**Product brief: self-driving pallet stacker**

**Who needs it and why**
- Factories and warehouses that move pallets between floor, conveyor and rack, also at night. They run and repair their own trucks.
- The truck finds its way by laser. A person on foot can take over and drive it by hand.

**Work**
- Lift 1,400 kg, centred 600 mm from the fork shanks, to 3,000 mm.
- Travel at 1.5 m/s; lift the full load at 100 mm/s or more.
- Stop within 15 mm of a taught place.
- Four hours between charges: half the time driving laden, ten full lifts an hour.

**Must fit**
- Pallets and boxes up to 1,100 x 1,000 x 1,150 mm, open underneath. Their pockets are 100 mm high and run from 70 to 390 mm either side of the centreline.
- Site chargers: 24 V, 100 A, two poles, pressed against the truck's side 290 mm above the floor.

**Limits**
- Lowered: 2,400 mm long, 1,000 mm wide, 2,600 mm high.
- Own mass with battery: 950 kg.
- 24 V supply, 4.9 kW of motors in all.
- Dry halls with level floors, 5 to 40 °C.

**Safety**
- ISO 3691-4, including a person lying on the floor (200 mm test piece).
- The hand control withstands a 400 N pull.

**Upkeep**
- Battery, wheels and other wearing parts are changed on site with hand tools and a jack.

**Volume and cost**
- 200 a year.
- Works cost up to €22,000 each; piece tooling up to €70,000 in all.

**Who makes it**
- Our works machines, cuts, forms, welds, paints and assembles. Regular suppliers offer castings, forgings, extrusions, plastics, rubber, gears, hydraulics and electronics.

**Design reasoning**

**1. Where 1,400 kg can stand**

The load weighs 13.7 kN. Its centre lies 735 mm ahead of the mast's centre.

- A counterbalanced truck with front wheels under the mast fails on mass. Even at the rear bumper, 875 mm behind the mast, the counterweight would be 1,400 × 735 / 875 = 1,176 kg.
- Legs outside a 1,000 mm pallet break the width limit.
- So the legs run under the forks. Their bogies pivot 1,450 mm ahead of the steering axis and the load centre lies at 1,290, which is 160 mm inside the support.

Each fork is an inverted trough, 156 mm wide inside, that comes down over a 120 mm leg. Its lowered top is at 90 mm and enters the 100 mm pocket.

**2. Toward 3,000 mm from a low mast**

A single-stage mast would be taller than 3,000 mm. Two stages with chains double a 1,455 mm stroke to 2,910 mm, which would take the forks from 90 to 3,000. But the upper limit switch stops the pump 10 mm before the stroke's end, with the forks at 2,980.

- **Force:** 2 × (1,400 + 104) × 9.81 plus 151 × 9.81 for the inner mast is 31 kN, with estimated masses.
- **Rams:** one central ram would need a 57 mm rod and would block the view through the middle of the mast. Two 40 mm rods push straight under the chain sheaves. At 13 MPa they give 33 kN, at the 16 MPa relief setting 40 kN.
- **Buckling:** π²EI/L² over the 1,462 mm of rod above the gland is about 120 kN, against 20 kN a rod. Brackets hold the rams' tops.
- **Tube:** 16 × 48 / (2 × 4) = 96 MPa in S355.
- **Speed:** 9 l/min over 2,513 mm² is 60 mm/s, or about 115 mm/s at the forks after leakage.
- **Chains:** 7.4 kN each, against 54 kN breaking load.

**3. Holding the load level**

The carriage rollers are 350 mm apart. With the chain's lever taken off, each carries 13.7 × 675 / 350 / 2 = 13.2 kN, or 13.6 with the carriage; they are rated 57 kN static. The rails are rolled S355 channels, 110 × 50 with 16 mm flanges. Bending is about 66 MPa (5.05 kN m / 76,400 mm³). As-rolled tracks vary by ±0.5 mm, so each is gauged after welding and takes one of three roller grades.

At the heel, four 12 mm plates 70 mm deep carry 6.87 kN × 600 mm per fork: 105 MPa. The inside corner raises this to an estimated 180 MPa, so it has a 30 mm radius, ground smooth.

**4. One steered drive wheel**

Two side drives would need two traction motors, gearboxes and brakes. One of each, with a small steering servo, serves the cost aim better. One 1.5 kW motor stands over a 230 mm wheel, through 24:1.

- **Traction:** 2,250 kg at 2% rolling resistance needs 440 N, or 51 N m. The drive gives 105 N m, with 260 at peak.
- **Steering:** turning on the spot, with an estimated 6.5 kN on the wheel, needs about 0.6 × 6.5 kN × 75 / 4 = 73 N m. The servo, 40:1 gearbox and 5:1 gear pair give 150 N m.
- **Bearing:** a crossed roller ring rated 135 kN static carries the whole drive.
- **Steadying:** two sprung castors press with only 640 N each, which leaves the drive wheel its grip.

**5. Seeing people and places**

The navigation scanner sits above the lowered mast on a levelling mount. Two corner scanners each look through a slit under the bumper, in a plane 140 mm high, so a 200 mm test piece crosses it.

They can't cover the forks' end. Forks first, the truck is held to 0.3 m/s, as it is with the forks over 300 mm or the wheel steered past 30°. Where a field is muted it does 0.1 m/s and stops in 13.4 mm, within the bumper's 16 mm of travel.

At 0.3 m/s the forks can still strike or run over someone. Before release that end needs safety-rated person detection of its own, which finds the test piece ahead of a carried load and far enough off to stop from 1.5 m/s; its type, place and added cost are still open.

**6. Taking over by hand**

A tiller steers through an angle sensor and stands up by itself on a gas spring. A 400 N pull at a grip's outer corner, about 400 mm from the swivel axis, is 160 N m. The swivel stop takes it at 42 mm: 3.8 kN on a hardened 10 mm dowel, 9.5 mm above its seat, or about 370 MPa in bending; such dowels yield above 1,000.

**7. Four hours, and a battery that comes out sideways**

The duty needs about 4 h × (475 W driving + 150 W electronics + 250 W lifting) = 3.5 kWh. The lithium iron phosphate battery holds 24 × 210 = 5.0 kWh and weighs 58 kg. Lead at about 30 Wh/kg would weigh 170 kg and could break the mass limit. The battery slides on acetal strips: 58 × 9.81 × 0.2 = 114 N.

**8. Covers with little tooling**

An injection mould for the large rear hood would take most of the tooling money. The hood is therefore vacuum formed from 9 mm ABS, which leaves 3.4 mm, and drawn off its tool to the rear. Only the small cowl and the two halves of the tiller head are injection moulded.

**9. Making it, 200 a year**

- **Frame, mast and fork plates (S235, S355):** laser-cut, bent where needed, welded, then painted. Threads that welding would spoil are tapped afterwards. The thick tie shelf is plasma-cut.
- **Legs, posts, rails, tubes:** sawn from stock sections.
- **Ram feet, collars, roller stubs, tiller column (S355); pins, axles, sheaves (C45, the gas spring's pins 42CrMo4):** turned; wheel axles and sheave pins are then ground.
- **Ram rods:** ground chromed bar. **Glands and pistons:** turned cast iron.
- **Steering gears (42CrMo4):** turned and hobbed.
- **Pulleys and side pads:** turned acetal.
- **Console and side panels (DC01):** laser-cut, powder coated; the console is also rolled and welded.
- **Guard:** resistance-welded wire behind a routed polycarbonate pane.
- **Tiller head:** glass-filled nylon.

**Bought:** motors, traction gearbox, brake, slewing ring, wheels, rollers, chains, power pack, seals, battery, controllers, scanners, sensors, charging contacts.

**10. Cables and hoses that survive movement**

- The steered drive's six leads share a 520 mm loop that only twists.
- Fork sensor leads run over pulleys beside the chains, each tensioned by a spring.
- DN6 hoses pass through a window in the mid wall with 100 mm bends.
- The tiller's leads pass down its hollow column.

**11. Order of assembly**

1. Weld and paint the chassis with the outer mast.
2. Fit bumper, castors, corner scanners and bogies.
3. Build the drive on its plate at a bench and lower it through the deck.
4. Stand the rams in the mast base.
5. Slide the carriage into the inner mast, and both into the outer rails.
6. Screw the rods to the yokes; fit sheaves, brackets and chains.
7. Fit electronics, power pack with its hoses, controllers and tiller.
8. Fit guard, navigation scanner and battery.
9. Bleed the rams, close the covers, level the scanners and calibrate.

**12. Check against the brief**

- **1,400 kg to 3,000 mm:** force met (31 kN needed, 40 at the relief setting); height missed, as the pump stops at 2,980 mm and the loaded forks droop by up to 26 more. The stroke must grow by 23 mm, with longer rails and a higher limit switch. Stability at full height is to be tested, and a lower rating up there may follow. The test is made before release, with a range of loads. The safety controller weighs each load by the oil pressure and stops the pump at the greatest height that passed with that weight. Should 1,400 kg pass only lower down, the full lift is missed until legs and forks stand further apart, for which the pockets leave less than 50 mm a side. The model still lacks the longer stroke, this wider spacing, and the person detection that the forks' end needs.
- **1.5 m/s:** met body first, with the forks under 300 mm and the wheel within 30° of straight; missed forks first (0.3 m/s).
- **Lifting at 100 mm/s:** met, about 115.
- **Stopping within 15 mm, four hours' work:** to be tested.
- **Pockets and load:** met on a level floor; the lowered forks' tops are at 90 mm, 10 mm under the pocket's roof, and the forks lie 160 to 340 mm from the centreline.
- **Charger:** met, 100 A contacts at 290 mm.
- **Size:** met. Length is 2,117 mm, or about 2,160 with the tiller down; width 880, or about 890 with the tiller down and turned sideways; height 2,356.
- **Mass:** estimated at 740 to 850 kg; to be weighed.
- **24 V, 4.9 kW:** met (1.5 + 0.4 + 3.0).
- **5 to 40 °C halls:** a fan cools the electronics; to be tested at both ends.
- **ISO 3691-4:** missed forks first, where no safety-rated device sees a person. Body first, the scan plane suits the test piece; the whole truck is to be tested.
- **400 N pull:** the swivel stop is sized for it; the whole tiller, with its plastic head, is to be tested.
- **Upkeep:** the battery leaves by one side, though both side panels come off to reach its screws, and a socket reaches the wheel bolts through a notch in the skirt. The complete wheel and hose changes are to be tried.
- **Cost:** not costed. The single drive, stock sections and formed hood serve it. Works cost and tooling must be added up against €22,000 and €70,000 before release.

Limits and open points: only open-bottomed pallets fit, as in the brief. The fork-tip sensors don't replace a safety scanner, so the hazard at that end stays open until its person detection is added. Fork droop, estimated at up to 26 mm, is corrected from the oil pressure, except at the top, where the limit switch stops the pump. The forks still need a proof load.

design.py (build123d, millimetres) builds the pieces and their assembly, and ends with product, the parts list, where each made piece names the folder of its shop programs. Part 1 of 6:

FILE: design.py
"""Laser-guided pallet stacker, 1,400 kg to 3,000 mm. X points to the fork tips; the origin is on the floor under the steering axis."""
import functools
import math

from build123d import *


SIDES = (-1, 1)
SEAM = 0.1  # fit-up gap of a weld
EDGE_BREAK, FINGER_HOLE = 0.3, 20  # sanded onto the open cut edges of pieces too large to tumble, and into holes that are wider than a finger
DRAFT = math.tan(math.radians(1.5))
SHUT_OFF = math.tan(math.radians(4))  # the lean of a moulded opening's edges, where the mould's halves shut on each other
COVE_R, WELL_R, ROOT_R = 2, 1.5, 1  # inside corners of mouldings: between walls, round a screw's well, and at a boss's root
CUT = Mode.SUBTRACT
CLEAR = {3: 3.4, 4: 4.5, 5: 5.5, 6: 6.6, 8: 9, 10: 11, 12: 13.5, 16: 17.5}  # clearance holes
SINK = {4: 9.2, 6: 13.6}  # countersinks
PITCH = {3: 0.5, 4: 0.7, 5: 0.8, 6: 1, 8: 1.25, 10: 1.5, 12: 1.75, 16: 2}

WIDE_WASHER, WASHER_WELL = (6.4, 18, 1.6), 22  # ISO 7093, under screws on plastics
FLOAT_HOLE, WASHER_COLLAR_D = 11, 9  # the washer's collar takes the screw's force, so that a plastic cover finds its own place and can grow

# Body
HALF, REAR, CORNER, TAPER = 404, -284, 100, 3  # the covers' half width, rear face, corner radius and taper in plan
MID_X, MID_T, BULK_X, BULK_T = 190, 6, 477, 8  # the two walls of the battery bay
WALL_HALF = 401
SKIRT_T, SKIRT_GAP, SKIRT_KINK_R = 5, 7, 6  # the gap takes the formed hood's wall where it stays thick
SKIRT_Z, SKIRT_STEP_Z, SKIRT_TOP = 55, 342, 405
SKIRT_RAMP = (-272, -212)  # along the flank, from the mid wall
SCAN_SLOT_Z, SCAN_SLOT_U = (215, 284), -328
SCAN_SLOT_Y = 220  # a hand reaches each scanner's screws and lead through its corner slot
SCAN_Z = 140  # the scanners' level plane, under the 200 mm lying test piece of ISO 3691-4
SLIT_H, SLIT_U, SLIT_Y = 24, -24, 50  # they look out under the bumper, from 12 degrees off the forks' line round to where their fields meet
SKIRT_STAY_X, SKIRT_STAY_T, SKIRT_STAY_Y, SKIRT_STAY_Z, STAY_THROAT = -118, 6, 275, 70, (325, 40)
SOCKET_NOTCH = (36, 95)  # width and top: a socket reaches the wheel's bolts at full lock
GEAR_GUARD_X, GEAR_GUARD_Y, GEAR_GUARD_Z, GEAR_GUARD_T, GEAR_GUARD_R = -195, 236, 215, 4, 100
DECK_Z, DECK_T = 320, 12
DECK_VENT, DECK_VENT_PITCH, DECK_VENTS, DECK_VENT_AT = (14, 110), 28, 4, (70, -310)  # cooling air washes down the controllers and leaves here
TRAY_T, SHELF_Z, SHELF_T = 6, 795, 6
TRAY_GAP = 1.5  # to the skirt at each end: the tray is welded to the two walls only
BUMPER_Z, BUMPER_H, BUMPER_T = 170, 36, 24
BUMPER_RAIL_T = 8  # 16 can crush; from 0.1 m/s the laden truck stops in 13.4, with 0.1 s of response
BUMPER_SCREWS_U, BUMPER_SCREWS_Y = (-150,), (-150, 150)
BUMPER_SCREW_X = 340
TAB_L, TAB_W, TAB_T = 24, 30, 6
HOOD_TAB_Z, PANEL_TAB_Z, CONSOLE_TAB_X = (450, 750), (450, 750), (230, 420)
SHELF_CABLE_AT, BUMPER_CABLE_X = (225, 355), 400
WINDOW, WINDOWS_AT = (120, 36, 12), [(-265, 759), (140, 365), (0, 365)]  # for the battery leads, the hoses and the harness
WELD_NUT_HOLE = 12.5  # DIN 929 M10
HOSE_HOLE, HOSE_R = 32, 100  # the least bend radius of a DN6 hose, EN 853 1SN

# Covers
HOOD_T, HOOD_EDGE_R, HOOD_FRONT = 3.4, 40, MID_X - 1  # the wall that a 9 mm sheet leaves
HOOD_CROWN_R, HOOD_CROWN_X, HOOD_CROWN_Z = 1800, 285, 895
HOOD_SLOT_X, HOOD_SLOT_HALF, HOOD_SLOT_R = 5, 60, 16
HOOD_STOP = (95, -315)
HOOD_VENT, HOOD_VENT_PITCH, HOOD_VENT_ROWS, HOOD_VENT_Y, HOOD_VENT_Z = (180, 8), 22, 6, 115, 420  # cooling air leaves past motor and tank
LAMP_U, LAMP_Z, LAMP_SIZE, LAMP_SCREWS = -334, 642, (26, 100, 10), 70
BUTTON_HOLE = 22.5
PANEL_T, PANEL_X = 2, (MID_X, BULK_X + BULK_T)
GRILLE_AT, GRILLE_D, GRILLE_T, SOUNDER_D, SOUNDER_SCREWS = (316, 634), 175, 2, 124, 108
CONSOLE_X, CONSOLE_T, CONSOLE_R = (MID_X, 460), 2, 28
CONSOLE_KNEE_Z, CONSOLE_TOP, CONSOLE_TOP_HALF = 890, 1088, 335
SCREEN_X, SCREEN_UP, SCREEN_SIZE, SCREEN_CUT, SCREEN_SCREWS = 324, 110, (200, 115), (168, 88), (184, 100)
STOP_X, RESET_X, KEY_X = 265, 330, 395  # on the far slope
ENTRY_Y, ENTRY_W, ENTRY_H, ENTRY_R = 260, 60, 52, 10  # where the mast's leads leave
ANTENNA_AT = (400, 40)
FAN_AT, FAN_W, FAN_T, FAN_FLANGE_T, FAN_BORE, FAN_SCREWS = (-230, 1000), 120, 38, 5, 115.6, 105  # in the console's back
FILTER_W, FILTER_T, FILTER_BASE_T = 125, 10, 3
COWL_X, COWL_R, COWL_TOP, COWL_DOME_R, COWL_T = 112, 132, 1044, 62, 3
COWL_SCREWS, COWL_SEAT_Z = [(21, s * 30) for s in SIDES], 960
COWL_ARCH_HALF, COWL_ARCH_TOP, COWL_ARCH_R = 87, 1030, 60  # its opening, inside a lip that lies against the console

# Legs and bogies
LEG_Y, LEG_W, LEG_H, LEG_T, LEG_R, LEG_Z = 250, 120, 60, 8, 12, 16
LEG_X = (MID_X - 15, 1340)
LEG_TOP = LEG_Z + LEG_H
BOGIE_X, BOGIE_PITCH, BOGIE_ROCK = 1450, 110, 5
CHEEK_T, CHEEK_X, CHEEK_TOP = 12, (1230, 1570), LEG_TOP - 6  # the lowered fork's conduit lies over the inner cheek
BRIDGE_W, BRIDGE_T = 24, 6
BOGIE_PIN_L, PIN_GROOVE, PIN_SCREW_L = LEG_W + 2 * CHEEK_T, (17, 6.5), 20  # flush with the cheeks; each groove takes a set screw
DOWN_STOP, DOWN_STOP_Y = (30, 50, 8), 260
LOAD_WHEEL_D, LOAD_WHEEL_W = 82, 96
ROCKER_T, ROCKER_R, SHIM_T = 10, 19, 1
AXLE_D, AXLE_SHOULDER_D, PRESS, BEARING_FIT = 20, 26, 0.03, 0.01  # interference of a bush or axle, and of a bearing's ring (k5, N7)
WHEEL_BEARING = (20, 47, 14)  # 6204
AXLE_Z = LOAD_WHEEL_D / 2
ROCKER_Y = LOAD_WHEEL_W / 2 + SHIM_T

# Castors
CASTOR_X, CASTOR_Y, CASTOR_D, CASTOR_W, CASTOR_H, CASTOR_TRAIL = 42, 310, 100, 40, 145, 30
CASTOR_HOLES, CASTOR_BRACKET_L, CASTOR_BRACKET_W, CASTOR_BRACKET_T, CASTOR_BRACKET_R = (105, 80), 200, 110, 10, 16
CASTOR_PIVOT, CASTOR_SWING, CASTOR_SPRING_Y, CASTOR_SPRING_Z = (34, 60), 9, 39, 66  # the arm lifts the wheel 10 mm
CASTOR_SPRING_D, CASTOR_SPRING_WIRE, CASTOR_SPRING_FREE = 22, 4, 56  # fitted 51: 640 N a castor, so that the drive wheel keeps its grip

# Drive and steering
WHEEL_D, WHEEL_W, WHEEL_BOLT_R, WHEEL_HUB_Y, WHEEL_DISC_T = 230, 75, 42, 15, 16
WHEEL_Z = WHEEL_D / 2
HELICAL_RATIO, BEVEL_RATIO, LAYSHAFT_Y, GEARBOX_TOP = 4, 6, 95, 270
MODULE, GEAR_TEETH, PINION_TEETH, GEAR_W, BACKLASH = 3, 100, 20, 20, 0.15
STEER_Y = -MODULE * (GEAR_TEETH + PINION_TEETH) / 2
SLEW_BORE, SLEW_D, SLEW_W, SLEW_TRACK_D = 115, 240, 28, 178
SLEW_INNER_R, SLEW_OUTER_R, SLEW_SCREWS, SLEW_LAND_D = 69.5, 108.5, 12, 165  # crossed roller ring RU178
SLEW_RECESS, LEAD_IN, PILOT_H, NECK_D = 2, 0.5, 3, 60
SLEW_Z = DECK_Z + SLEW_RECESS - SLEW_W
DRIVE_PLATE_T, DRIVE_PLATE_HOLE = 12, 192
DRIVE_BOLTS = [(x, s * 150) for x in (-150, 125) for s in SIDES]
HOME_AT, HOME_D = (-135, 0), 12
STEER_STOP_R, STEER_STOP_ANGLE, STEER_PIN = 132, 100, (12, 40)  # the gear's pin meets one in the plate 5 degrees past full lock
PLATE_DOWELS, GEAR_DOWEL, GEAR_DOWEL_IN = [(-150, s * 115) for s in SIDES], (0, -44), 14
DOWEL_SLOT = 2  # the plate's far hole is this much longer toward the near one, so that the dowels' pitch is free
FLANGE_Z, FLANGE_H, FLANGE_D, FLANGE_T, FLANGE_BODY_D, FLANGE_FLOOR = SLEW_Z + SLEW_W, 36, 215, 14, 180, 16
MOTOR_SPIGOT_D, MOTOR_SCREW_R, MOTOR_D, MOTOR_L, MOTOR_FOOT_T = 160, 98, 150, 205, 12
MOTOR_Z = FLANGE_Z + FLANGE_H
MOTOR_SHAFT_D, KEY_W, KEY_RISE = 20, 6, 2.8
BRAKE_D, BRAKE_L, BRAKE_SCREW_R = 128, 48.4, 56
BRAKE_Z = MOTOR_Z + MOTOR_L
BOX_X, BOX_HALF, BOX_Z = -MOTOR_D / 2 - 30, 36, (MOTOR_L - 70, MOTOR_L - 10)  # the motor's terminal box
CLIP_D, CLIP_W, CLIP_T, CLIP_LINER, CLIP_SCREW_X = 25, 15, 1, 1.8, 23  # P-clip DIN 3016
CLIP_H = CLIP_D / 2 + CLIP_LINER + CLIP_T
# The drive's six leads loop from a clip on the motor to one on the steering axis: the loop keeps its length, and its 520 mm share the twist of full lock
LOOP_X, LOOP_Z, LOOP_R, LOOP_DOWN_R, LOOP_END_Z = -140, 610, 100, 75, 710
CABLE_ARM_H, CABLE_ARM_T, CABLE_STAY_W, CABLE_STAY_SCREWS = 40, 5, 64, [(s * 18, MOTOR_L - 30) for s in SIDES]
STEER_SPIGOT_D, STEER_SCREWS, STEER_Z = 60, 70, DECK_Z + DRIVE_PLATE_T
PINION_W, PINION_Z = GEAR_W + 2, GEARBOX_TOP - 1

# Mast
MAST_X, RAIL_W, RAIL_H, RAIL_T = 555, 110, 50, 16
RAIL_BACK, RAIL_FRONT = MAST_X - RAIL_W / 2, MAST_X + RAIL_W / 2
OUTER_Y, RAIL_GAP = 340, 3
INNER_Y, ROLLER_PLATE_Y = (OUTER_Y - k * (RAIL_H + RAIL_GAP) for k in (1, 2))  # outer faces of the webs
BASE_T, BASE_X, BASE_HALF = 12, (BULK_X + BULK_T, RAIL_FRONT + 7), HALF + SKIRT_GAP + SKIRT_T
BASE_Z, MAST_TOP = LEG_TOP + BASE_T, 2055
HEEL_X, HEEL_GAP = RAIL_FRONT + 5, 4  # the forks' heels come down into notches of the base
FOOT_X, FOOT_Z, FOOT_T, FOOT_R = 410, 22, 8, 10
POST_W, POST_H, POST_T, POST_R, POST_TOP, CAP_T = 80, 70, 5, 10, 640, 5
MAST_BLOCK_Z, MAST_BLOCK_W = (670, 780), 30
TIE_X, TIE_T, TIE_R, TIE_Z = 422, 8, 15, (1750, 1817)
PLATE_T = 12  # chain brackets, mast head, lower tie, carriage
TIE_SHELF_X, TIE_SHELF_Z, TIE_SHELF_T = 480, TIE_Z[0] + 4, 20
STROKE, RAISED = 1455, 50
INNER_Z = (BASE_Z + 7 + RAISED, MAST_TOP - PLATE_T)
HEAD_TIE_H = 63
LOW_TIE_Z = (130 + RAISED, 240 + RAISED)
MAST_ROLLER_Z = (140 + RAISED, 560 + RAISED)
ROLLER_GRADES = (76.7, 77.2, 77.7)  # each welded track, 78 within 0.5, is gauged and takes the grade that leaves 0.5 to 1 of play at its tightest
ROLLER_D, ROLLER_W, ROLLER_RACE_D = ROLLER_GRADES[1], 28, 52  # at the rated load, 13.6 kN on a roller presses its track with 700 MPa
STUB_D, STUB_SPIGOT_D, STUB_SPIGOT_L, STUB_COLLAR_D, STUB_COLLAR_L = 35, 25, 10, 50, 5
PAD_D, PAD_T, PAD_SHIM_T, PAD_PLUG_D, PAD_PLUG_L = 48, 2.75, 1, 12, 12  # shimmed to 0.5 of side play
RAM_Y, SHEAVE_Z, CHAIN_R, CHAIN_D = 168, 1972, 60, 14
SHEAVE_D, SHEAVE_W, SHEAVE_GROOVE, SHEAVE_PIN_D, SHEAVE_BORE = 126, 30, 22, 25, 28
PULLEY_D, PULLEY_W, PULLEY_GROOVE, TIP_CABLE_D, CABLE_GLAND = 136, 18, 8, 5, (16, 1.5)  # the mast head, 3 mm over its rim, keeps the cable in
YOKE_W, YOKE_T, YOKE_GAP, YOKE_Z = 60, 10, 32, 1832
YOKE_HALF = YOKE_GAP / 2 + YOKE_T
PULLEY_Y = RAM_Y + YOKE_HALF + 0.5 + PULLEY_W / 2
BRACKET_BOLTS = [(450, -25), (466, 25)]  # x, and y from the ram
TENSION_AT, SHELF_GLAND_AT = (MAST_X - CHAIN_R, PULLEY_Y - 10), (465, 245)
TENSION_D, TENSION_WIRE, TENSION_FREE, TENSION_L, POST_EYE_Z = 12, 1.2, 67, 92, 10  # each fork cable's spring pulls with 15 N, and gives 25 mm either way

# Rams
ROD_D, TUBE_D, TUBE_T = 40, 56, 4
RAM_BORE = TUBE_D - 2 * TUBE_T
RAM_FOOT_H, RAM_FOOT_D, RAM_SPIGOT_D, RAM_SPIGOT_L, RAM_SOCKET = 40, 66, 24, 10, 8
PORT_Z, PORT_D, PORT_PITCH, PORT_L, OILWAY_D = 20, 13.16, 1.337, 13, 8  # G1/4, ISO 1179-1
SPOT_FACE_D, PORT_X, PORT_SEAL = 26, 3 - RAM_FOOT_D / 2, (13.74, 20.57, 2.03)  # the flat for its bonded seal
COLLAR_D, COLLAR_H, COLLAR_TOP = 70, 46, 1751
GLAND_H, GLAND_NOSE, GLAND_SCREW_R, GLAND_SCREWS, GLAND_TAP = 24, 26, 30, 6, (18, 14)
ROD_SEAL, WIPER, O_RING = (50, 7, 8), (48, 4.8, 5), (44.8, 2, 2.5)  # groove diameter, seal height, groove width
WIPER_MOUTH, WIPER_H, ROD_TAPER = 45.5, 8, (0.5, 3)  # ISO 6195 A; the taper ends 0.2 smaller than the seals' lips, and leads them onto the rod
BLEED_Z, BLEED_D, BLEED_DEPTH, BLEED_TAP, BLEED_HOLE = 14, 6, 8.5, 7, 2
PISTON_H, PISTON_LAND, PISTON_NECK_D, PISTON_PLAY, STOP_TUBE_D, STOP_TUBE_T = 30, 19, 45, 0.3, 46, 2.5
PISTON_SOCKET = 6  # centres the piston on the rod's ground face
TUBE_Z = (BASE_Z + RAM_FOOT_H, COLLAR_TOP - COLLAR_H + RAM_SOCKET)
ROD_Z = (TUBE_Z[0] + PISTON_H + RAISED, YOKE_Z)
STOP_TUBE_L = COLLAR_TOP - GLAND_NOSE - TUBE_Z[0] - PISTON_H - PISTON_SOCKET - STROKE
PACK_Y, PACK_Z, PACK_EAR_T, PACK_SCREWS = 285, 595, 8, [(s * 78, 60) for s in SIDES]
PACK_PORTS_X, PACK_PORT_Y = (-65, -30), 78  # G1/4, ISO 1179-1
ELBOW_RISE, ELBOW_LEG, ELBOW_D = 23, 21, 14  # the hose screws onto the leg: M14 x 1.5, ISO 8434-1
TANK, TANK_X = (250, 160, 215), -135  # 7.8 l inside; the rams take 3.7 l, and the level falls from 185 to 88

# Carriage
FORK_TOP = 90 + 2 * RAISED
CARRIAGE_X, CARRIAGE_H, FORK_SPAN = 635, 500, 680
FORK_L, FORK_W, FORK_H, FORK_TOP_T, FORK_NOSE_L, FORK_NOSE_H = 1150, 180, 70, 6, 80, 40
FORK_X = CARRIAGE_X + PLATE_T
FORK_Y, FORK_TIP = (FORK_SPAN - FORK_W) / 2, FORK_X + FORK_L
SHANK_W, SHANK_H, SHANK_KNEE, NOSE_W, NOSE_R = 43, 420, 110, 76, 10
NOSE_LEG, WHEEL_WINDOW = 50, (64, LOAD_WHEEL_W + 12, 8)  # a load wheel rises into each window when its bogie rocks
HEEL_L, HEEL_R, HEEL_SLOT_H, LOAD_CENTRE = 320, 30, 62, 600  # the heel's inside radius and the top's seams are ground smooth: 180 MPa there at the rated load
CONDUIT_D, CONDUIT_T, CONDUIT_R, CONDUIT_JOG, CONDUIT_TURN, CONDUIT_TAIL = 8, 1, 20, 15, 45, 90  # for the tip sensor's lead; its bends in degrees
CARRIAGE_ROLLER_Z = (FORK_TOP + 50, FORK_TOP + 400)
CHAIN_BAR_X, CHAIN_BAR_Z = MAST_X + COLLAR_D / 2 + 8, FORK_TOP + 110
EYE_SIZE, EYE_SCREWS, TIP_EYE_X, HEEL_EYE_AT = (34, 30, 20), 18, FORK_TIP - 36, (FORK_X + 24, FORK_Y)  # optical sensors; the heel's lies between a fork's shanks and sees the pallet's deck board, 12 over the fork
HEEL_EYE_HOLE, HEEL_LEAD_AT, HEEL_LEAD_HOLE = 4.3, (205, 18), 16
ENCODER_X, ENCODER_SCREWS = 570, 100

# Guard
WIRE_D, GUARD_Z, GUARD_PITCH_Z, GUARD_ROWS, GUARD_PITCH_Y, GUARD_COLUMNS = 6, 820, 78, 12, 100, 6
STRIP_W, STRIP_T, STRIP_Y, GUARD_END = 24, 4, 312, 15
GUARD_H = (GUARD_ROWS - 1) * GUARD_PITCH_Z + 2 * GUARD_END
LUG_T = 10
GUARD_X = RAIL_BACK - LUG_T - STRIP_T
PANE_X, PANE_T, PANE_Z = GUARD_X - 2 * WIRE_D, 4, (GUARD_Z - GUARD_END, 1735)  # a clear pane on the mesh keeps fingers from the moving mast
GUARD_SCREW_Z = [GUARD_Z + GUARD_PITCH_Z * k for k in (0.5, 5.5, 10.5)]
LIMIT_AT, LIMIT_PLATE_T, LIMIT_PLATE_Z = (218, LOW_TIE_Z[0] - RAISED + STROKE - 10), 4, GUARD_Z + 9.5 * GUARD_PITCH_Z
LIMIT_D, LIMIT_L, LIMIT_GAP = 18, 40, 4
LOW_SWITCH_AT = (-80, 235)  # the lower tie covers it while the forks are under 300: a check on the height encoder and its wire

# Scanner post
LIDAR_X, LIDAR_Z, LIDAR_W, LIDAR_H, LIDAR_TOP, LIDAR_HEAD_D = 301, 2122, 102, 145, 2356, 64
LIDAR_BACK = LIDAR_X + LIDAR_W / 2
LIDAR_SCREWS = [(s * 35, z) for s in SIDES for z in (2150, 2245)]
MOUNT_T, MOUNT_R, MOUNT_HALF, MOUNT_TOP, MOUNT_REAR, LEVEL_GAP = 5, 8, 70, 2295, 256, 8
STAY_HALF, STAY_T, STAY_FOOT_T, STAY_DEPTH, STAY_SEAT_Z, STAY_SEAT_T = 60, 4, 8, 62, 2086, SHELF_T
MOUNT_Z = STAY_SEAT_Z + STAY_SEAT_T + LEVEL_GAP
STAY_SCREWS = [(s * 34, z) for s in SIDES for z in (1784, 1805)]
LEVEL_SCREWS = [(266, -61), (266, 61), (330, 0)]  # the two beside the scanner level it in place, by 0.8 degrees either way
LEVEL_DISC, LEVEL_DISCS = (6.2, 12.5, 0.5), 12  # DIN 2093 B, in series: 10.2 free, 215 N as fitted
LIDAR_PLUGS, LIDAR_PLUG_L, PLUG_NOTCH = [(285, s * 13) for s in SIDES], 45, (312, 28)  # M12, supply and Ethernet

# Corner scanners
SCANNER_AT, SCANNER_W, SCANNER_BODY_H, SCANNER_WINDOW_H, SCANNER_CABLE_AT = (-180, 340), 82, 40, 34, (-140, 246)
SCANNER_Z = SCAN_Z + SCANNER_WINDOW_H / 2 + SCANNER_BODY_H
SCANNER_SCREWS = [(-28, -28), (-28, 28), (28, 0)]  # on disc springs: they level the plane by 1 degree either way, and are then sealed
SCAN_ARM_W, SCAN_ARM_T, SCAN_ARM_R, SCAN_ARM_TOP, SCAN_BOLTS = 76, 5, 6, 260, [(s * 22, 246) for s in SIDES]

# Tiller
TILLER_X, PIVOT_Z, TILT, SWIVEL = 90, 1122, 85, 90  # fully down and round, the grips clear the console by more than a finger's 25
BRACKET_Z, BRACKET_HALF, BRACKET_T, GUSSET_T, BRACKET_REAR = (650, COWL_SEAT_Z - 10), 55, 10, 8, 35
BRACKET_SCREWS = [(s * 24, z) for s in SIDES for z in (675, 760)]
HOUSING_D, HOUSING_L, HOUSING_BORE, HOUSING_FLANGE_D, HOUSING_FLANGE_T, HOUSING_SCREW_R = 50, 80, 32, 108, 14, 42
HOUSING_TOP = BRACKET_Z[1] + BRACKET_T + HOUSING_FLANGE_T
BUSH_L, BUSH_FLANGE_D, BUSH_FLANGE_T = 25, 39, 3.5
COLUMN_D, COLUMN_NECK_D, COLUMN_HEAD_D, COLUMN_HEAD_T, COLUMN_BORE, COLUMN_Z = 25, 40, 64, 10, 14, (850, 1066)
DOWEL_D, DOWEL_L, DOWEL_R = 10, 30, 44
DOWEL_HOLE, DOWEL_SLIP, STEER_PIN_HOLE = DOWEL_D - PRESS, DOWEL_D + PRESS, STEER_PIN[0] - PRESS
FINGER_W, FINGER_T, FINGER_R, FINGER_RING_D = 16, 10, 50, 60
ANGLE_SENSOR_Z, ANGLE_HUB_D, ANGLE_HUB_Z = 867, 37, -11.5
COLUMN_FLAT, COLUMN_FLAT_L = 11, 12  # from the axis, and up from the end: it drives the angle sensor's rotor
DRAG_DISC, DRAG_GAP, DRAG_WASHER = (25.4, 50, 1.25), 5, (25, 35, 2)  # DIN 2093 C, two in series, 5.7 free: 770 N on the bushes drag the column with 2.5 N m
TILT_SWITCH_D, TILT_SWITCH_R, TILT_SWITCH_ANGLE, TILT_SWITCH_L = 8, 27, 10, 22
EAR_T, EAR_R, EAR_FOOT, PIVOT_D, PIVOT_BUSH_D = 8, 38, 40, 16, 18
ARM_DEPTH, ARM_W, ARM_T, ARM_R, ARM_X, ARM_Z = 70, 50, 2.5, 5, -8, (45, 215)  # x and z from the pivot
HUB_R, HUB_T, HUB_TOP = 42, 6, 148
STRUT_PIN_D, STRUT_EYE_D, STRUT_CRANK, STRUT_ANGLE, STRUT_TOP = 8, 8.2, 24, 125, (-14, 128)  # gas spring
STRUT_FOOT = (-STRUT_CRANK * math.sin(math.radians(STRUT_ANGLE)), STRUT_CRANK * math.cos(math.radians(STRUT_ANGLE)))
STRUT_L = math.dist(STRUT_FOOT, STRUT_TOP)
HEAD_ROWS = [(150, 66, 84, 12), (205, 90, 88, 24), (300, 98, 80, 28), (390, 92, 70, 26), (428, 78, 56, 22)]  # height, width, depth, corner
GRIP_D, GRIP_R, GRIP_HALF, GRIP_TOP, GRIP_LOW, HEAD_WALL = 30, 12.5, 232, 368, 228, 3.5
HEAD_BOLT_Z, HEAD_BOLT_SEAT, GRIP_SCREWS = (173, 205), 39, [(s * u, v) for s in SIDES for u, v in ((120, 227), (120, 353))]
THROTTLE_Z, KEYPAD_Z, KEYPAD_SIZE, KEYPAD_SEAT = 308, 285, (40, 70), 38
THROTTLE_TURN, BELLY_STROKE = 30, 4.5

# Electrics
E_PLATE_Y, E_PLATE_Z, E_PLATE_T = (-385, -78), (345, 735), 6
E_PLATE_SCREWS = [(-370, 358), (-370, 722), (-93, 532), (-93, 722)]
INVERTER, DRIVER, CONTACTOR, FUSE = (176, 140, 62), (92, 130, 45), (72, 26), (130, 36, 22)  # width, height, depth
BRANCH_FUSE, BRANCH_FUSE_AT = (70, 24, 20), [(-180, 712), (-313, 538)]
UNIT_BASE_T = 5
INVERTER_AT, DRIVER_AT, CONTACTOR_AT, FUSE_AT = (-287, 445), [(-138, 445), (-138, 620)], [(-335, 600), (-245, 600)], (-290, 695)
COMPUTER, SAFETY, CONVERTER, SWITCH = (150, 200, 62), (110, 90, 70), (150, 70, 40), (130, 80, 36)
COMPUTER_AT, SAFETY_AT, CONVERTER_AT, SWITCH_AT = (340, -150), (340, 190), (340, -320), (340, 310)
BOARD_SIZE, BOARD_T, BOARD_R, BOARD_HOLES, BOARD_AT, STANDOFF_H = (130, 100), 1.6, 3, (120, 90), (340, 45), 10
BOARD_PLUGS = {  # the middle of each socket
    "valve": (-52, 32), "far lamp": (-52, 17), "angle": (-52, 1), "near lamp": (-52, -15), "sounder": (-52, -30),
    "battery": (-38, 30), "height": (-38, 10), "tiller": (-38, -10), "drives": (-38, -30),
    "limit": (52, 33), "far tip": (52, 17), "near tip": (52, 0), "computer": (52, -17), "supply": (52, -33),
}
PLUG_H = 7
BATTERY, BATTERY_X, BATTERY_SCREWS = (224, 660, 320), 336.5, (150, 700)
SLIDE, SLIDE_SCREWS_Y, SLIDE_SINK, SLIDE_SUNK = (30, 800, 6), (-380, 0, 380), 11, 1  # the screws' heads lie under the sliding face
BATTERY_Z, CATCH_Y, CATCH_TRAVEL = SKIRT_TOP + SLIDE[2], -385, 355  # the battery stops with its middle still over the tray
MAIN_PLUG, MAIN_PLUG_AT, MAIN_PLUG_NOSE, MAIN_PLUG_POLES = (80, 75, 36), (402, -215, 21), (68, 30, 26), 40  # it pulls 30 out of the battery's socket, toward the near panel
CHARGE_AT, CHARGE_SIZE, CHARGE_NOSE, CHARGE_SCREWS = (340, 290), (180, 90, 11), (138, 74), (156, 66)  # its nose lies flush in the skirt, well behind the bumper's rail
LOAD, LOAD_X, LOAD_Z, POCKET_Y = (1100, 1000, 1150), FORK_X + SHANK_W + 5, 10, (70, 390)


# Ways to draw

def grid(a, b, at=(0, 0)):
    """The corners of an a x b pattern."""
    return [(at[0] + i * a / 2, at[1] + j * b / 2) for i in SIDES for j in SIDES]


def circle_of(r, count, start=0):
    return [(r * math.cos(a), r * math.sin(a)) for a in (math.radians(start + 360 * k / count) for k in range(count))]


def feet(size, at=(0, 0)):
    """The screws in the base of a boxed unit: four, or two in a narrow one."""
    return grid(size[0] - 14, size[1] - 14, at) if size[1] > 40 else [(at[0] + s * (size[0] / 2 - 6), at[1]) for s in SIDES]


def holes(d, points):
    with Locations(*points):
        Circle(d / 2, mode=CUT)


def rect(x0, x1, y0, y1, r=0, mode=Mode.ADD):
    with Locations(((x0 + x1) / 2, (y0 + y1) / 2)):
        RectangleRounded(abs(x1 - x0), abs(y1 - y0), r, mode=mode) if r else Rectangle(abs(x1 - x0), abs(y1 - y0), mode=mode)


def outline(points, radii=None):
    """A flat outline; radii rounds its corners, one number for each."""
    with BuildSketch(mode=Mode.PRIVATE) as flat:
        with BuildLine():
            Polyline(*points, close=True)
        make_face()
        for point, r in zip(points, radii or ()):
            if r:
                fillet(flat.vertices().sort_by_distance((*point, 0))[0], r)
    face = flat.sketch.face()
    return face if face.normal_at().Z > 0 else -face


def block(x0, x1, y0, y1, z0, z1, mode=Mode.ADD):
    with Locations(((x0 + x1) / 2, (y0 + y1) / 2, (z0 + z1) / 2)):
        Box(abs(x1 - x0), abs(y1 - y0), abs(z1 - z0), mode=mode)


def rounds(d, z0, z1, points=((0, 0),), mode=Mode.ADD, on=Plane.XY):
    """Round bars or bores along the normal of a plane."""
    with Locations(*[Location(on) * Pos(x, y, (z0 + z1) / 2) for x, y in points]):
        Cylinder(d / 2, abs(z1 - z0), mode=mode)


def drilled(d, depth, points=((0, 0),), on=Plane.XY, tap_depth=0):
    """Blind holes down from a plane; a tapped one is drilled at its core size beyond the thread."""
    core = d - PITCH[d] if tap_depth else d
    profile = [(0, 0), (d / 2, 0)] + ([(d / 2, -tap_depth), (core / 2, -tap_depth)] if tap_depth else []) + [(core / 2, -depth), (0, -depth - 0.3 * core)]
    for x, y in points:
        place = Plane(Location(on) * Pos(x, y))
        revolve(place * section(*profile), Axis(place.origin, place.z_dir), mode=CUT)


def drafted(size, z0, z1, points, lean=DRAFT, mode=CUT):
    """Takes out a mould's pin or blade, which widens from z0 toward z1. size: a diameter, or width, length and corner radius."""
    grow = abs(z1 - z0) * lean
    with BuildSketch(mode=Mode.PRIVATE) as root:
        RectangleRounded(size[0] + 2 * grow, size[1] + 2 * grow, size[2] + grow) if isinstance(size, tuple) else Circle(size / 2 + grow)
    for x, y in points:
        extrude(Pos(x, y, z1) * Rot(180 * (z1 > z0), 0, 0) * root.sketch.face(), abs(z1 - z0), taper=math.degrees(math.atan(lean)), mode=mode)


def blended(part, size, z0, z1, points, mouth=0, floor=0):
    """Drafted pockets with a radius at the mouth or the floor: wells in a moulding's skin, bosses in its hollow."""
    for point in points:
        drafted(size, z0, z1, [point])
        if mouth:
            fillet([e for e in part.edges(Select.NEW) if e.bounding_box().min.Z > z0 + 0.1], mouth)
    if floor:
        floors = part.faces().filter_by(Plane.XY).filter_by_position(Axis.Z, z0 - 0.01, z0 + 0.01)
        fillet(floors.edges(), floor)


def section(*points):
    """Half the section of a round piece, as (radius, z)."""
    return Plane.XZ * outline(points)


def shifted(path, by):
    """An open path moved to its left."""
    ways = [(Vector(b) - Vector(a)).normalized() for a, b in zip(path, path[1:])]
    lefts = [Vector(-w.Y, w.X) for w in ways]
    mitres = [(a + b) / (1 + a.dot(b)) for a, b in zip([lefts[0], *lefts], [*lefts, lefts[-1]])]
    return [(p[0] + m.X * by, p[1] + m.Y * by) for p, m in zip(path, mitres)]


def bent(path, radii, t):
    """The edge of a sheet whose outer face follows the path, bent to the left at these inside radii."""
    return outline(path + shifted(path, t)[::-1], [0, *(r + t for r in radii), 0, 0, *radii[::-1], 0])


def break_edges(sheet, t):
    """Chamfers the outline, the windows and the large holes of a sheet t thick, on both its faces."""
    across = lambda edge: abs(edge.length - t) < 0.02 and edge.geom_type == GeomType.LINE
    small_hole = lambda edge: edge.is_closed and 2 * edge.radius <= FINGER_HOLE
    cut_faces = sheet.faces().filter_by(lambda face: any(map(across, face.edges())) and 2 * face.area / face.outer_wire().length < t)
    chamfer([edge for edge in cut_faces.edges() if not across(edge) and not small_hole(edge)], EDGE_BREAK)


def break_ends(bar):
    """Chamfers both sawn ends of a section that runs along z."""
    chamfer(bar.faces().filter_by(Plane.XY).edges(), EDGE_BREAK)


def at(x=0, y=0, z=0, axis=(0, 0, 1), across=None):
    """A place whose z points along axis."""
    return Location(Plane((x, y, z), across or ((0, 1, 0) if abs(axis[0]) == 1 else (1, 0, 0)), axis))


def side_on(y0, y1, x=0, z=0):
    """For a plate drawn as seen from the side, that fills y0 to y1."""
    return at(x, max(y0, y1), z, (0, -1, 0))


def end_on(x, y=0, z=0):
    """For a plate drawn as seen from the forks, whose back lies at x."""
    return at(x, y, z, (1, 0, 0))


def plan(out, front=MID_X):
    """The body from above, out wider than the covers."""
    narrow = HALF - (MID_X - REAR) * math.tan(math.radians(TAPER))
    path = [(MID_X, HALF), (REAR, narrow), (REAR, -narrow), (MID_X, -HALF)]
    return shifted([(front, HALF), *path, (front, -HALF)] if front > MID_X else path, -out)


def flank(side, u, z, out=0):
    """A place on the hood's flank, u ahead of the mid wall, looking outward."""
    s, c = math.sin(math.radians(TAPER)), math.cos(math.radians(TAPER))
    return at(MID_X + u * c - out * s, side * (HALF + u * s + out * c), z, (-s, side * c, 0), (-side * c, -s, 0))


def slope(side, x, out=0):
    """The middle of the console's sloping side, looking outward."""
    up = Vector(0, side * (CONSOLE_TOP_HALF - HALF), CONSOLE_TOP - CONSOLE_KNEE_Z).normalized()
    normal = Vector(0, side * up.Z, abs(up.Y))
    return Location(Plane(Vector(x, side * HALF, CONSOLE_KNEE_Z) + up * SCREEN_UP + normal * out, (-side, 0, 0), normal))


def crown(x, y, out=0):
    """A place on the hood's top, looking outward."""
    lean = math.asin((x - HOOD_CROWN_X) / HOOD_CROWN_R)
    normal = Vector(math.sin(lean), 0, math.cos(lean))
    return Location(Plane(Vector(HOOD_CROWN_X, y, HOOD_CROWN_Z - HOOD_CROWN_R) + normal * (HOOD_CROWN_R + out), (0, 1, 0), normal))


def flat_plate(length, width, t, bores=(), r=0, broken=False):
    """A rectangle about the origin with holes: (diameter, points)."""
    with BuildPart() as plate:
        with BuildSketch():
            rect(-length / 2, length / 2, -width / 2, width / 2, r)
            for d, points in bores:
                holes(d, points)
        extrude(amount=t)
        if broken:
            break_edges(plate, t)
    return plate.part


def ring(bore, d, length):
    with BuildPart() as tube:
        rounds(d, 0, length)
        rounds(bore, 0, length, mode=CUT)
    return tube.part


def turned(profile):
    with BuildPart() as piece:
        revolve(section(*profile), Axis.Z)
    return piece.part


def wrapped_bush(bore, d, length):
    """ISO 3547, with the chamfers that lead it in."""
    r = (d + PRESS) / 2
    return turned([(bore / 2, 0), (r - 0.3, 0), (r, 0.8), (r, length - 0.8), (r - 0.3, length), (bore / 2, length)])


def box_section(w, h, wall, r, length, broken=False):
    with BuildPart() as tube:
        with BuildSketch():
            RectangleRounded(w, h, r)
            RectangleRounded(w - 2 * wall, h - 2 * wall, r - wall, mode=CUT)
        extrude(amount=length)
        if broken:
            break_ends(tube)
    return tube.part


def teeth(count):
    """An involute gear of 20 degrees, with a tooth on +x."""
    pitch, pressure = MODULE * count / 2, math.radians(20)
    base, root, tip = pitch * math.cos(pressure), pitch - 1.25 * MODULE, pitch + MODULE
    involute = lambda a: math.tan(a) - a
    half = lambda r: (math.pi * MODULE / 2 - BACKLASH) / (2 * pitch) + involute(pressure) - involute(math.acos(min(base / r, 1)))
    spot = lambda r, a: (r * math.cos(a), r * math.sin(a))
    start, step = max(base, root), 2 * math.pi / count
    radii = (start, (start + 1.2 * tip) / 2.2, tip)
    edges = []
    for a in (k * step for k in range(count)):
        for way in SIDES:
            edges.append(Edge.make_three_point_arc(*[spot(r, a + way * half(r)) for r in radii]))
            if start > root:
                edges.append(Edge.make_line(spot(root, a + way * half(root)), spot(start, a + way * half(start))))
        edges.append(Edge.make_line(spot(tip, a - half(tip)), spot(tip, a + half(tip))))
        edges.append(Edge.make_line(spot(root, a + half(root)), spot(root, a + step - half(root))))
    face = Face(Wire(edges))
    return face if face.normal_at().Z > 0 else -face


# Chassis

SKIRT_OUT = SKIRT_GAP + SKIRT_T
SKIRT_IN = HALF + SKIRT_GAP - SEAM
BAY = (MID_X + MID_T, BULK_X)
SLIT_Z = [SCAN_Z + s * SLIT_H / 2 for s in SIDES]
BUMPER_SCREWS = [flank(s, u, BUMPER_Z, SKIRT_GAP) for s in SIDES for u in BUMPER_SCREWS_U] + [at(REAR - SKIRT_GAP, y, BUMPER_Z, (-1, 0, 0)) for y in BUMPER_SCREWS_Y] + [at(BUMPER_SCREW_X, s * (HALF + SKIRT_GAP), BUMPER_Z, (0, s, 0)) for s in SIDES]
CHARGE_PLACE = at(CHARGE_AT[0], HALF + SKIRT_OUT, CHARGE_AT[1], (0, 1, 0))
SKIRT_FOLD = plan(SKIRT_OUT, BASE_X[0]), [SKIRT_KINK_R, CORNER + SKIRT_GAP, CORNER + SKIRT_GAP, SKIRT_KINK_R], SKIRT_T


def make_skirt():
    with BuildPart() as skirt:
        extrude(Pos(0, 0, SKIRT_Z) * bent(*SKIRT_FOLD), SKIRT_TOP - SKIRT_Z)
        with BuildSketch(Plane(flank(-1, 0, 0))):  # the top edge steps down at the rear
            Polygon((-600, SKIRT_STEP_Z), (SKIRT_RAMP[0], SKIRT_STEP_Z), (SKIRT_RAMP[1], SKIRT_TOP), (-600, SKIRT_TOP), align=None)
        extrude(amount=450, both=True, mode=CUT)
        with BuildSketch(Plane(flank(-1, 0, 0))):  # the scanner's slot, right through the corner
            rect(-600, SCAN_SLOT_U, *SCAN_SLOT_Z)
        extrude(amount=100, both=True, mode=CUT)
        block(REAR - 20, REAR + 80, -HALF, -SCAN_SLOT_Y, *SCAN_SLOT_Z, CUT)
        with BuildSketch(Plane(flank(-1, 0, 0))):  # the slit for its beam
            rect(-600, SLIT_U, *SLIT_Z)
        extrude(amount=100, both=True, mode=CUT)
        block(REAR - 20, REAR + 80, -HALF, -SLIT_Y, *SLIT_Z, CUT)
        split(bisect_by=Plane.XZ)
        mirror(about=Plane.XZ)
        with BuildSketch(Plane.YZ.offset(REAR)):
            rect(-SOCKET_NOTCH[0] / 2, SOCKET_NOTCH[0] / 2, 0, SOCKET_NOTCH[1], 16)
        extrude(amount=-SKIRT_OUT, mode=CUT)
        for place in BUMPER_SCREWS:
            rounds(CLEAR[6], -1, SKIRT_OUT, mode=CUT, on=Plane(place))
        rounds(5, -SKIRT_OUT, 0, grid(*CHARGE_SCREWS), CUT, Plane(CHARGE_PLACE))
        with BuildSketch(Plane(CHARGE_PLACE)):
            RectangleRounded(CHARGE_NOSE[0] + 1, CHARGE_NOSE[1] + 1, 5)
        extrude(amount=-SKIRT_T, mode=CUT)
        rounds(12, HALF, HALF + SKIRT_OUT, [(BUMPER_CABLE_X, BUMPER_Z)], CUT, Plane.XZ)
        break_edges(skirt, SKIRT_T)
    return skirt.part


def wall_outline():
    """Both walls stand on the legs, and are narrower behind the side panels."""
    rect(-SKIRT_IN, SKIRT_IN, SKIRT_Z, SKIRT_TOP)
    rect(-WALL_HALF, WALL_HALF, SKIRT_TOP, SHELF_Z - SHELF_T)
    for s in SIDES:
        rect(s * LEG_Y - LEG_W / 2 - SEAM, s * LEG_Y + LEG_W / 2 + SEAM, 0, LEG_TOP, mode=CUT)


WALL_NUTS = BRACKET_SCREWS + [(PACK_Y + y, PACK_Z + z) for y, z in PACK_SCREWS]  # bracket and pack come off from the drive's side


def make_mid_wall():
    with BuildPart() as wall:
        with BuildSketch():
            wall_outline()
            rect(-160, 160, 110, 260, 30, CUT)
            with Locations(*WINDOWS_AT):
                RectangleRounded(*WINDOW, mode=CUT)
            holes(WELD_NUT_HOLE, WALL_NUTS)
            holes(6, E_PLATE_SCREWS)
        extrude(amount=MID_T)
        break_edges(wall, MID_T)
    return wall.part


HOSE_HOLES = [(y, BASE_Z + PORT_Z) for y in (-RAM_Y, 0, RAM_Y)]  # two hoses and the height encoder's lead


def make_bulkhead():
    with BuildPart() as wall:
        with BuildSketch():
            wall_outline()
            holes(HOSE_HOLE, HOSE_HOLES)
            holes(LIMIT_D, [LOW_SWITCH_AT])
        extrude(amount=BULK_T)
        break_edges(wall, BULK_T)
    return wall.part


def make_deck():
    path = plan(SKIRT_GAP - SEAM)
    with BuildPart() as deck:
        with BuildSketch():
            add(outline([(MID_X, path[0][1]), *path[1:3], (MID_X, path[3][1])], [0, CORNER + SKIRT_GAP, CORNER + SKIRT_GAP, 0]))
            holes(MODULE * (GEAR_TEETH + 2) + 12, [(0, 0)])  # the drive goes down through here
            holes(186, [(0, LAYSHAFT_Y)])
            holes(96, [(0, STEER_Y)])
            holes(12, DRIVE_BOLTS)
            holes(DOWEL_HOLE, PLATE_DOWELS)
            holes(26, [(SCANNER_CABLE_AT[0], s * SCANNER_CABLE_AT[1]) for s in SIDES])
            with Locations(DECK_VENT_AT), GridLocations(DECK_VENT_PITCH, 0, DECK_VENTS, 1):
                SlotOverall(DECK_VENT[1], DECK_VENT[0], rotation=90, mode=CUT)
        extrude(amount=DECK_T)
    return deck.part


GEAR_GUARD_FOLD = [(MID_X, GEAR_GUARD_Y), (GEAR_GUARD_X, GEAR_GUARD_Y), (GEAR_GUARD_X, -GEAR_GUARD_Y), (MID_X, -GEAR_GUARD_Y)], [GEAR_GUARD_R] * 2, GEAR_GUARD_T


def make_gear_guard():  # stands between the scanners' slots and the steering gears
    with BuildPart() as guard:
        extrude(bent(*GEAR_GUARD_FOLD), DECK_Z - DECK_T - GEAR_GUARD_Z)
    return guard.part


CASTOR_FOLD = [(s * CASTOR_BRACKET_L / 2, z) for s, z in ((-1, DECK_Z - DECK_T - CASTOR_H), (-1, 0), (1, 0), (1, DECK_Z - DECK_T - CASTOR_H))], [CASTOR_BRACKET_R] * 2, CASTOR_BRACKET_T


def make_castor_bracket():
    with BuildPart() as bracket:
        extrude(Plane.XZ * bent(*CASTOR_FOLD), CASTOR_BRACKET_W / 2, both=True)
        rounds(10, 0, CASTOR_BRACKET_T, grid(*CASTOR_HOLES), CUT)
    return bracket.part


def make_skirt_stay():  # carries a scanner, and reaches round its beam to hold the skirt's lower band
    taper, top = math.radians(TAPER), DECK_Z - DECK_T
    skirt = HALF + (SKIRT_GAP - SEAM) / math.cos(taper) - (MID_X - SKIRT_STAY_X) * math.tan(taper)
    with BuildPart() as stay:
        with BuildSketch():
            add(outline([(SKIRT_STAY_Y, top), (SKIRT_STAY_Y, SKIRT_STAY_Z), (skirt, SKIRT_STAY_Z), (skirt, top)], [0, 60, 0, 0]))
            with Locations((skirt, SCAN_Z)):
                SlotOverall(2 * (skirt - STAY_THROAT[0]), STAY_THROAT[1], mode=CUT)
            holes(6, [(SCANNER_AT[1] + y, z) for y, z in SCAN_BOLTS])
        extrude(amount=SKIRT_STAY_T)
    return stay.part


SCAN_ARM_Z = SCANNER_Z + LEVEL_GAP
SCAN_FOLD = [(SCANNER_AT[0] - SCANNER_W / 2 + 2, SCAN_ARM_Z), (SKIRT_STAY_X, SCAN_ARM_Z), (SKIRT_STAY_X, SCAN_ARM_TOP)], [SCAN_ARM_R], SCAN_ARM_T


def make_scanner_bracket():
    with BuildPart() as bracket:
        extrude(Plane.XZ * bent(*SCAN_FOLD), SCAN_ARM_W / 2, both=True)
        rounds(CLEAR[6], SKIRT_STAY_X - SCAN_ARM_T, SKIRT_STAY_X, SCAN_BOLTS, CUT, Plane.YZ)
        rounds(CLEAR[6], 0, SCAN_ARM_T, SCANNER_SCREWS, CUT, Plane(at(SCANNER_AT[0], 0, SCAN_ARM_Z)))
    return bracket.part


SLIDES_X = [s * BATTERY_SCREWS[0] / 2 for s in SIDES]


def make_battery_tray():
    with BuildPart() as tray:
        with BuildSketch():
            Rectangle(BAY[1] - BAY[0], 2 * (HALF + SKIRT_GAP - TRAY_GAP))
            rect(-26, 26, HALF - 40, HALF + 40, 10, CUT)  # the charging leads
            for s in SIDES:
                rect(-55, 55, s * 25, s * 330, 20, CUT)
            holes(8, grid(*BATTERY_SCREWS))
            holes(4, [(x, y) for x in SLIDES_X for y in SLIDE_SCREWS_Y])
            holes(5, [(0, CATCH_Y)])
        extrude(amount=TRAY_T)
        break_edges(tray, TRAY_T)
    return tray.part


def make_battery_slide():  # the battery draws out on two of these with 120 N
    with BuildPart() as slide:
        add(flat_plate(*SLIDE, [(CLEAR[8], [(0, s * BATTERY_SCREWS[1] / 2) for s in SIDES])], 6))
        with Locations(*[(0, y, SLIDE[2]) for y in SLIDE_SCREWS_Y]):
            CounterSinkHole(CLEAR[4] / 2, SLIDE_SINK / 2, counter_sink_angle=90)
    return slide.part


SHELF_UNITS = [(COMPUTER, COMPUTER_AT), (SAFETY, SAFETY_AT), (CONVERTER, CONVERTER_AT), (SWITCH, SWITCH_AT)]


def make_shelf():
    with BuildPart() as shelf:
        with BuildSketch():
            rect(MID_X, BASE_X[0], -WALL_HALF, WALL_HALF)
            holes(5, [p for size, place in SHELF_UNITS for p in feet(size, place)])
            holes(3, grid(*BOARD_HOLES, BOARD_AT))
            holes(24, [(SHELF_CABLE_AT[0], s * SHELF_CABLE_AT[1]) for s in SIDES])  # the sounder's and the battery's signal leads
        extrude(amount=SHELF_T)
        break_edges(shelf, SHELF_T)
    return shelf.part


def make_cover_tab():
    return flat_plate(TAB_L, TAB_W, TAB_T, [(6, [(0, 0)])])


def make_leg():
    return box_section(LEG_W, LEG_H, LEG_T, LEG_R, LEG_X[1] - LEG_X[0], broken=True)

def make_leg_cheek():
    back, tip = (x - BOGIE_X for x in CHEEK_X)
    low, high = LEG_Z - AXLE_Z, CHEEK_TOP - AXLE_Z
    with BuildPart() as cheek:
        with BuildSketch():
            add(outline([(back, low + 8), (back + 60, low), (tip - 50, low), (tip, low + 20), (tip, high - 14), (tip - 50, high), (back, high)], [6, 0, 20, 8, 8, 20, 6]))
            holes(AXLE_D, [(0, 0)])
        extrude(amount=CHEEK_T)
        break_edges(cheek, CHEEK_T)
        rounds(6, -high, 0, [(0, CHEEK_T / 2)], CUT, Plane.XZ)  # the pin's set screw
    return cheek.part


def make_leg_bridge():
    return flat_plate(BRIDGE_W, LEG_W, BRIDGE_T)


def make_down_stop():  # the lowered carriage stands on two of these
    return flat_plate(*DOWN_STOP, r=3)


HEELS_Y = [s * FORK_Y + k * (FORK_W / 2 - PLATE_T) for s in SIDES for k in SIDES]
HEEL_BAY = FORK_SPAN / 2 + 6


def make_mast_base():
    with BuildPart() as base:
        with BuildSketch():
            add(outline([(BASE_X[0], -BASE_HALF), (BASE_X[1], -BASE_HALF), (BASE_X[1], BASE_HALF), (BASE_X[0], BASE_HALF)], [0, FOOT_R + 1, FOOT_R + 1, 0]))
            with Locations(*[(BASE_X[1], y) for y in HEELS_Y]):
                RectangleRounded(2 * (BASE_X[1] - HEEL_X + HEEL_GAP), 2 * (PLATE_T + HEEL_GAP), 3, mode=CUT)
            holes(RAM_SPIGOT_D + 0.5, [(MAST_X, s * RAM_Y) for s in SIDES])
            holes(6, [(ENCODER_X, s * ENCODER_SCREWS / 2) for s in SIDES])
        extrude(amount=BASE_T)
        break_edges(base, BASE_T)
    return base.part


FOOT_FOLD = [(FOOT_X - BASE_X[1] - FOOT_T, 0), (0, 0), (0, BASE_HALF + FOOT_T - HEEL_BAY)], [FOOT_R], FOOT_T


def make_foot_guard():
    with BuildPart() as guard:
        extrude(bent(*FOOT_FOLD), (BASE_Z - FOOT_Z) / 2, both=True)
    return guard.part


def make_post():
    return box_section(POST_W, POST_H, POST_T, POST_R, POST_TOP - BASE_Z, broken=True)


def make_post_cap():
    return flat_plate(POST_W - POST_T, POST_H - POST_T, CAP_T, r=POST_R - POST_T / 2)


def make_mast_block():
    with BuildPart() as bar:
        block(0, RAIL_BACK - BASE_X[0], 0, MAST_BLOCK_W, 0, MAST_BLOCK_Z[1] - MAST_BLOCK_Z[0])
    return bar.part


# Mast

def rail(length, stubs=()):
    """A rolled channel whose back lies on y = 0."""
    with BuildPart() as channel:
        with BuildSketch():
            rect(-RAIL_W / 2, RAIL_W / 2, 0, RAIL_H)
            rect(RAIL_T - RAIL_W / 2, RAIL_W / 2 - RAIL_T, RAIL_T, RAIL_H, mode=CUT)
        extrude(amount=length)
        break_ends(channel)
        if stubs:
            rounds(STUB_SPIGOT_D, -RAIL_T, 0, [(0, z) for z in stubs], CUT, Plane.XZ)
    return channel.part


def make_outer_rail():
    return rail(MAST_TOP - BASE_Z)


def make_inner_rail():
    return rail(INNER_Z[1] - INNER_Z[0], [z - INNER_Z[0] for z in MAST_ROLLER_Z])


OUTER_TIE_FOLD, HEAD_TIE_FOLD = (([(x - TIE_X, OUTER_Y), (0, OUTER_Y), (0, -OUTER_Y), (x - TIE_X, -OUTER_Y)], [TIE_R] * 2, TIE_T) for x in (RAIL_BACK, RAIL_BACK - 4))


def make_outer_tie():
    with BuildPart() as tie:
        extrude(bent(*OUTER_TIE_FOLD), TIE_Z[1] - TIE_Z[0])
        rounds(8, 0, TIE_T, [(y, z - TIE_Z[0]) for y, z in STAY_SCREWS], CUT, Plane.YZ)
        break_edges(tie, TIE_T)
    return tie.part


def make_tie_shelf():
    back, half, horn = TIE_X + TIE_T, OUTER_Y - TIE_T - SEAM, INNER_Y + 8
    with BuildPart() as shelf:
        with BuildSketch():
            add(outline([(back, -half), (RAIL_BACK, -half), (RAIL_BACK, -horn), (TIE_SHELF_X, -horn), (TIE_SHELF_X, horn), (RAIL_BACK, horn), (RAIL_BACK, half), (back, half)], [TIE_R + 1, 0, 0, 6, 6, 0, 0, TIE_R + 1]))
            holes(CLEAR[12], [(x, s * (RAM_Y + y)) for s in SIDES for x, y in BRACKET_BOLTS])
            holes(CABLE_GLAND[0], [(SHELF_GLAND_AT[0], s * SHELF_GLAND_AT[1]) for s in SIDES])
        extrude(amount=TIE_SHELF_T)
        break_edges(shelf, TIE_SHELF_T)
    return shelf.part


def make_chain_bracket():  # anchors the chain and holds the ram's top against buckling
    with BuildPart() as bracket:
        with BuildSketch():
            rect(TIE_X + TIE_T + 6 - MAST_X, 28, -48, 48, 3)
            holes(COLLAR_D + 0.6, [(0, 0)])
            rect(0, COLLAR_D, -TUBE_D / 2 - 1, TUBE_D / 2 + 1, mode=CUT)  # its mouth passes the tube, but not the collar
            holes(CLEAR[16], [(-CHAIN_R, 0)])
            holes(12, [(x - MAST_X, y) for x, y in BRACKET_BOLTS])
            holes(6, [(TENSION_AT[0] - MAST_X, TENSION_AT[1] - RAM_Y)])
        extrude(amount=PLATE_T)
    return bracket.part


def make_mast_head():
    ear, neck = RAIL_BACK - 4, INNER_Y
    half = [(TIE_X, OUTER_Y), (ear, OUTER_Y), (ear, neck), (RAIL_FRONT, neck)]
    radii = [TIE_R + TIE_T, 0, 0, 3]
    with BuildPart() as head:
        with BuildSketch():
            add(outline(half + [(x, -y) for x, y in half[::-1]], radii + radii[::-1]))
            holes(24, [(MAST_X, s * RAM_Y) for s in SIDES])  # for the key of the rod's screw
        extrude(amount=PLATE_T)
        break_edges(head, PLATE_T)
    return head.part


def make_head_tie():
    with BuildPart() as tie:
        extrude(bent(*HEAD_TIE_FOLD), HEAD_TIE_H)
        break_edges(tie, TIE_T)
    return tie.part


def make_lower_tie():  # it lies between the rails' flanges, so that nothing stands out toward the guard
    return flat_plate(2 * (INNER_Y - RAIL_H), LOW_TIE_Z[1] - LOW_TIE_Z[0], PLATE_T)


def make_yoke_cheek():
    with BuildPart() as cheek:
        with BuildSketch():
            rect(-YOKE_W / 2, YOKE_W / 2, YOKE_Z + PLATE_T - SHEAVE_Z, INNER_Z[1] - SHEAVE_Z)
            holes(SHEAVE_PIN_D, [(0, 0)])
        extrude(amount=YOKE_T)
    return cheek.part


def make_yoke_foot():
    return flat_plate(YOKE_W + 6, 2 * YOKE_HALF + 14, PLATE_T, [(CLEAR[12], [(0, 0)])], 3)


STUB_L = STUB_COLLAR_L + ROLLER_W
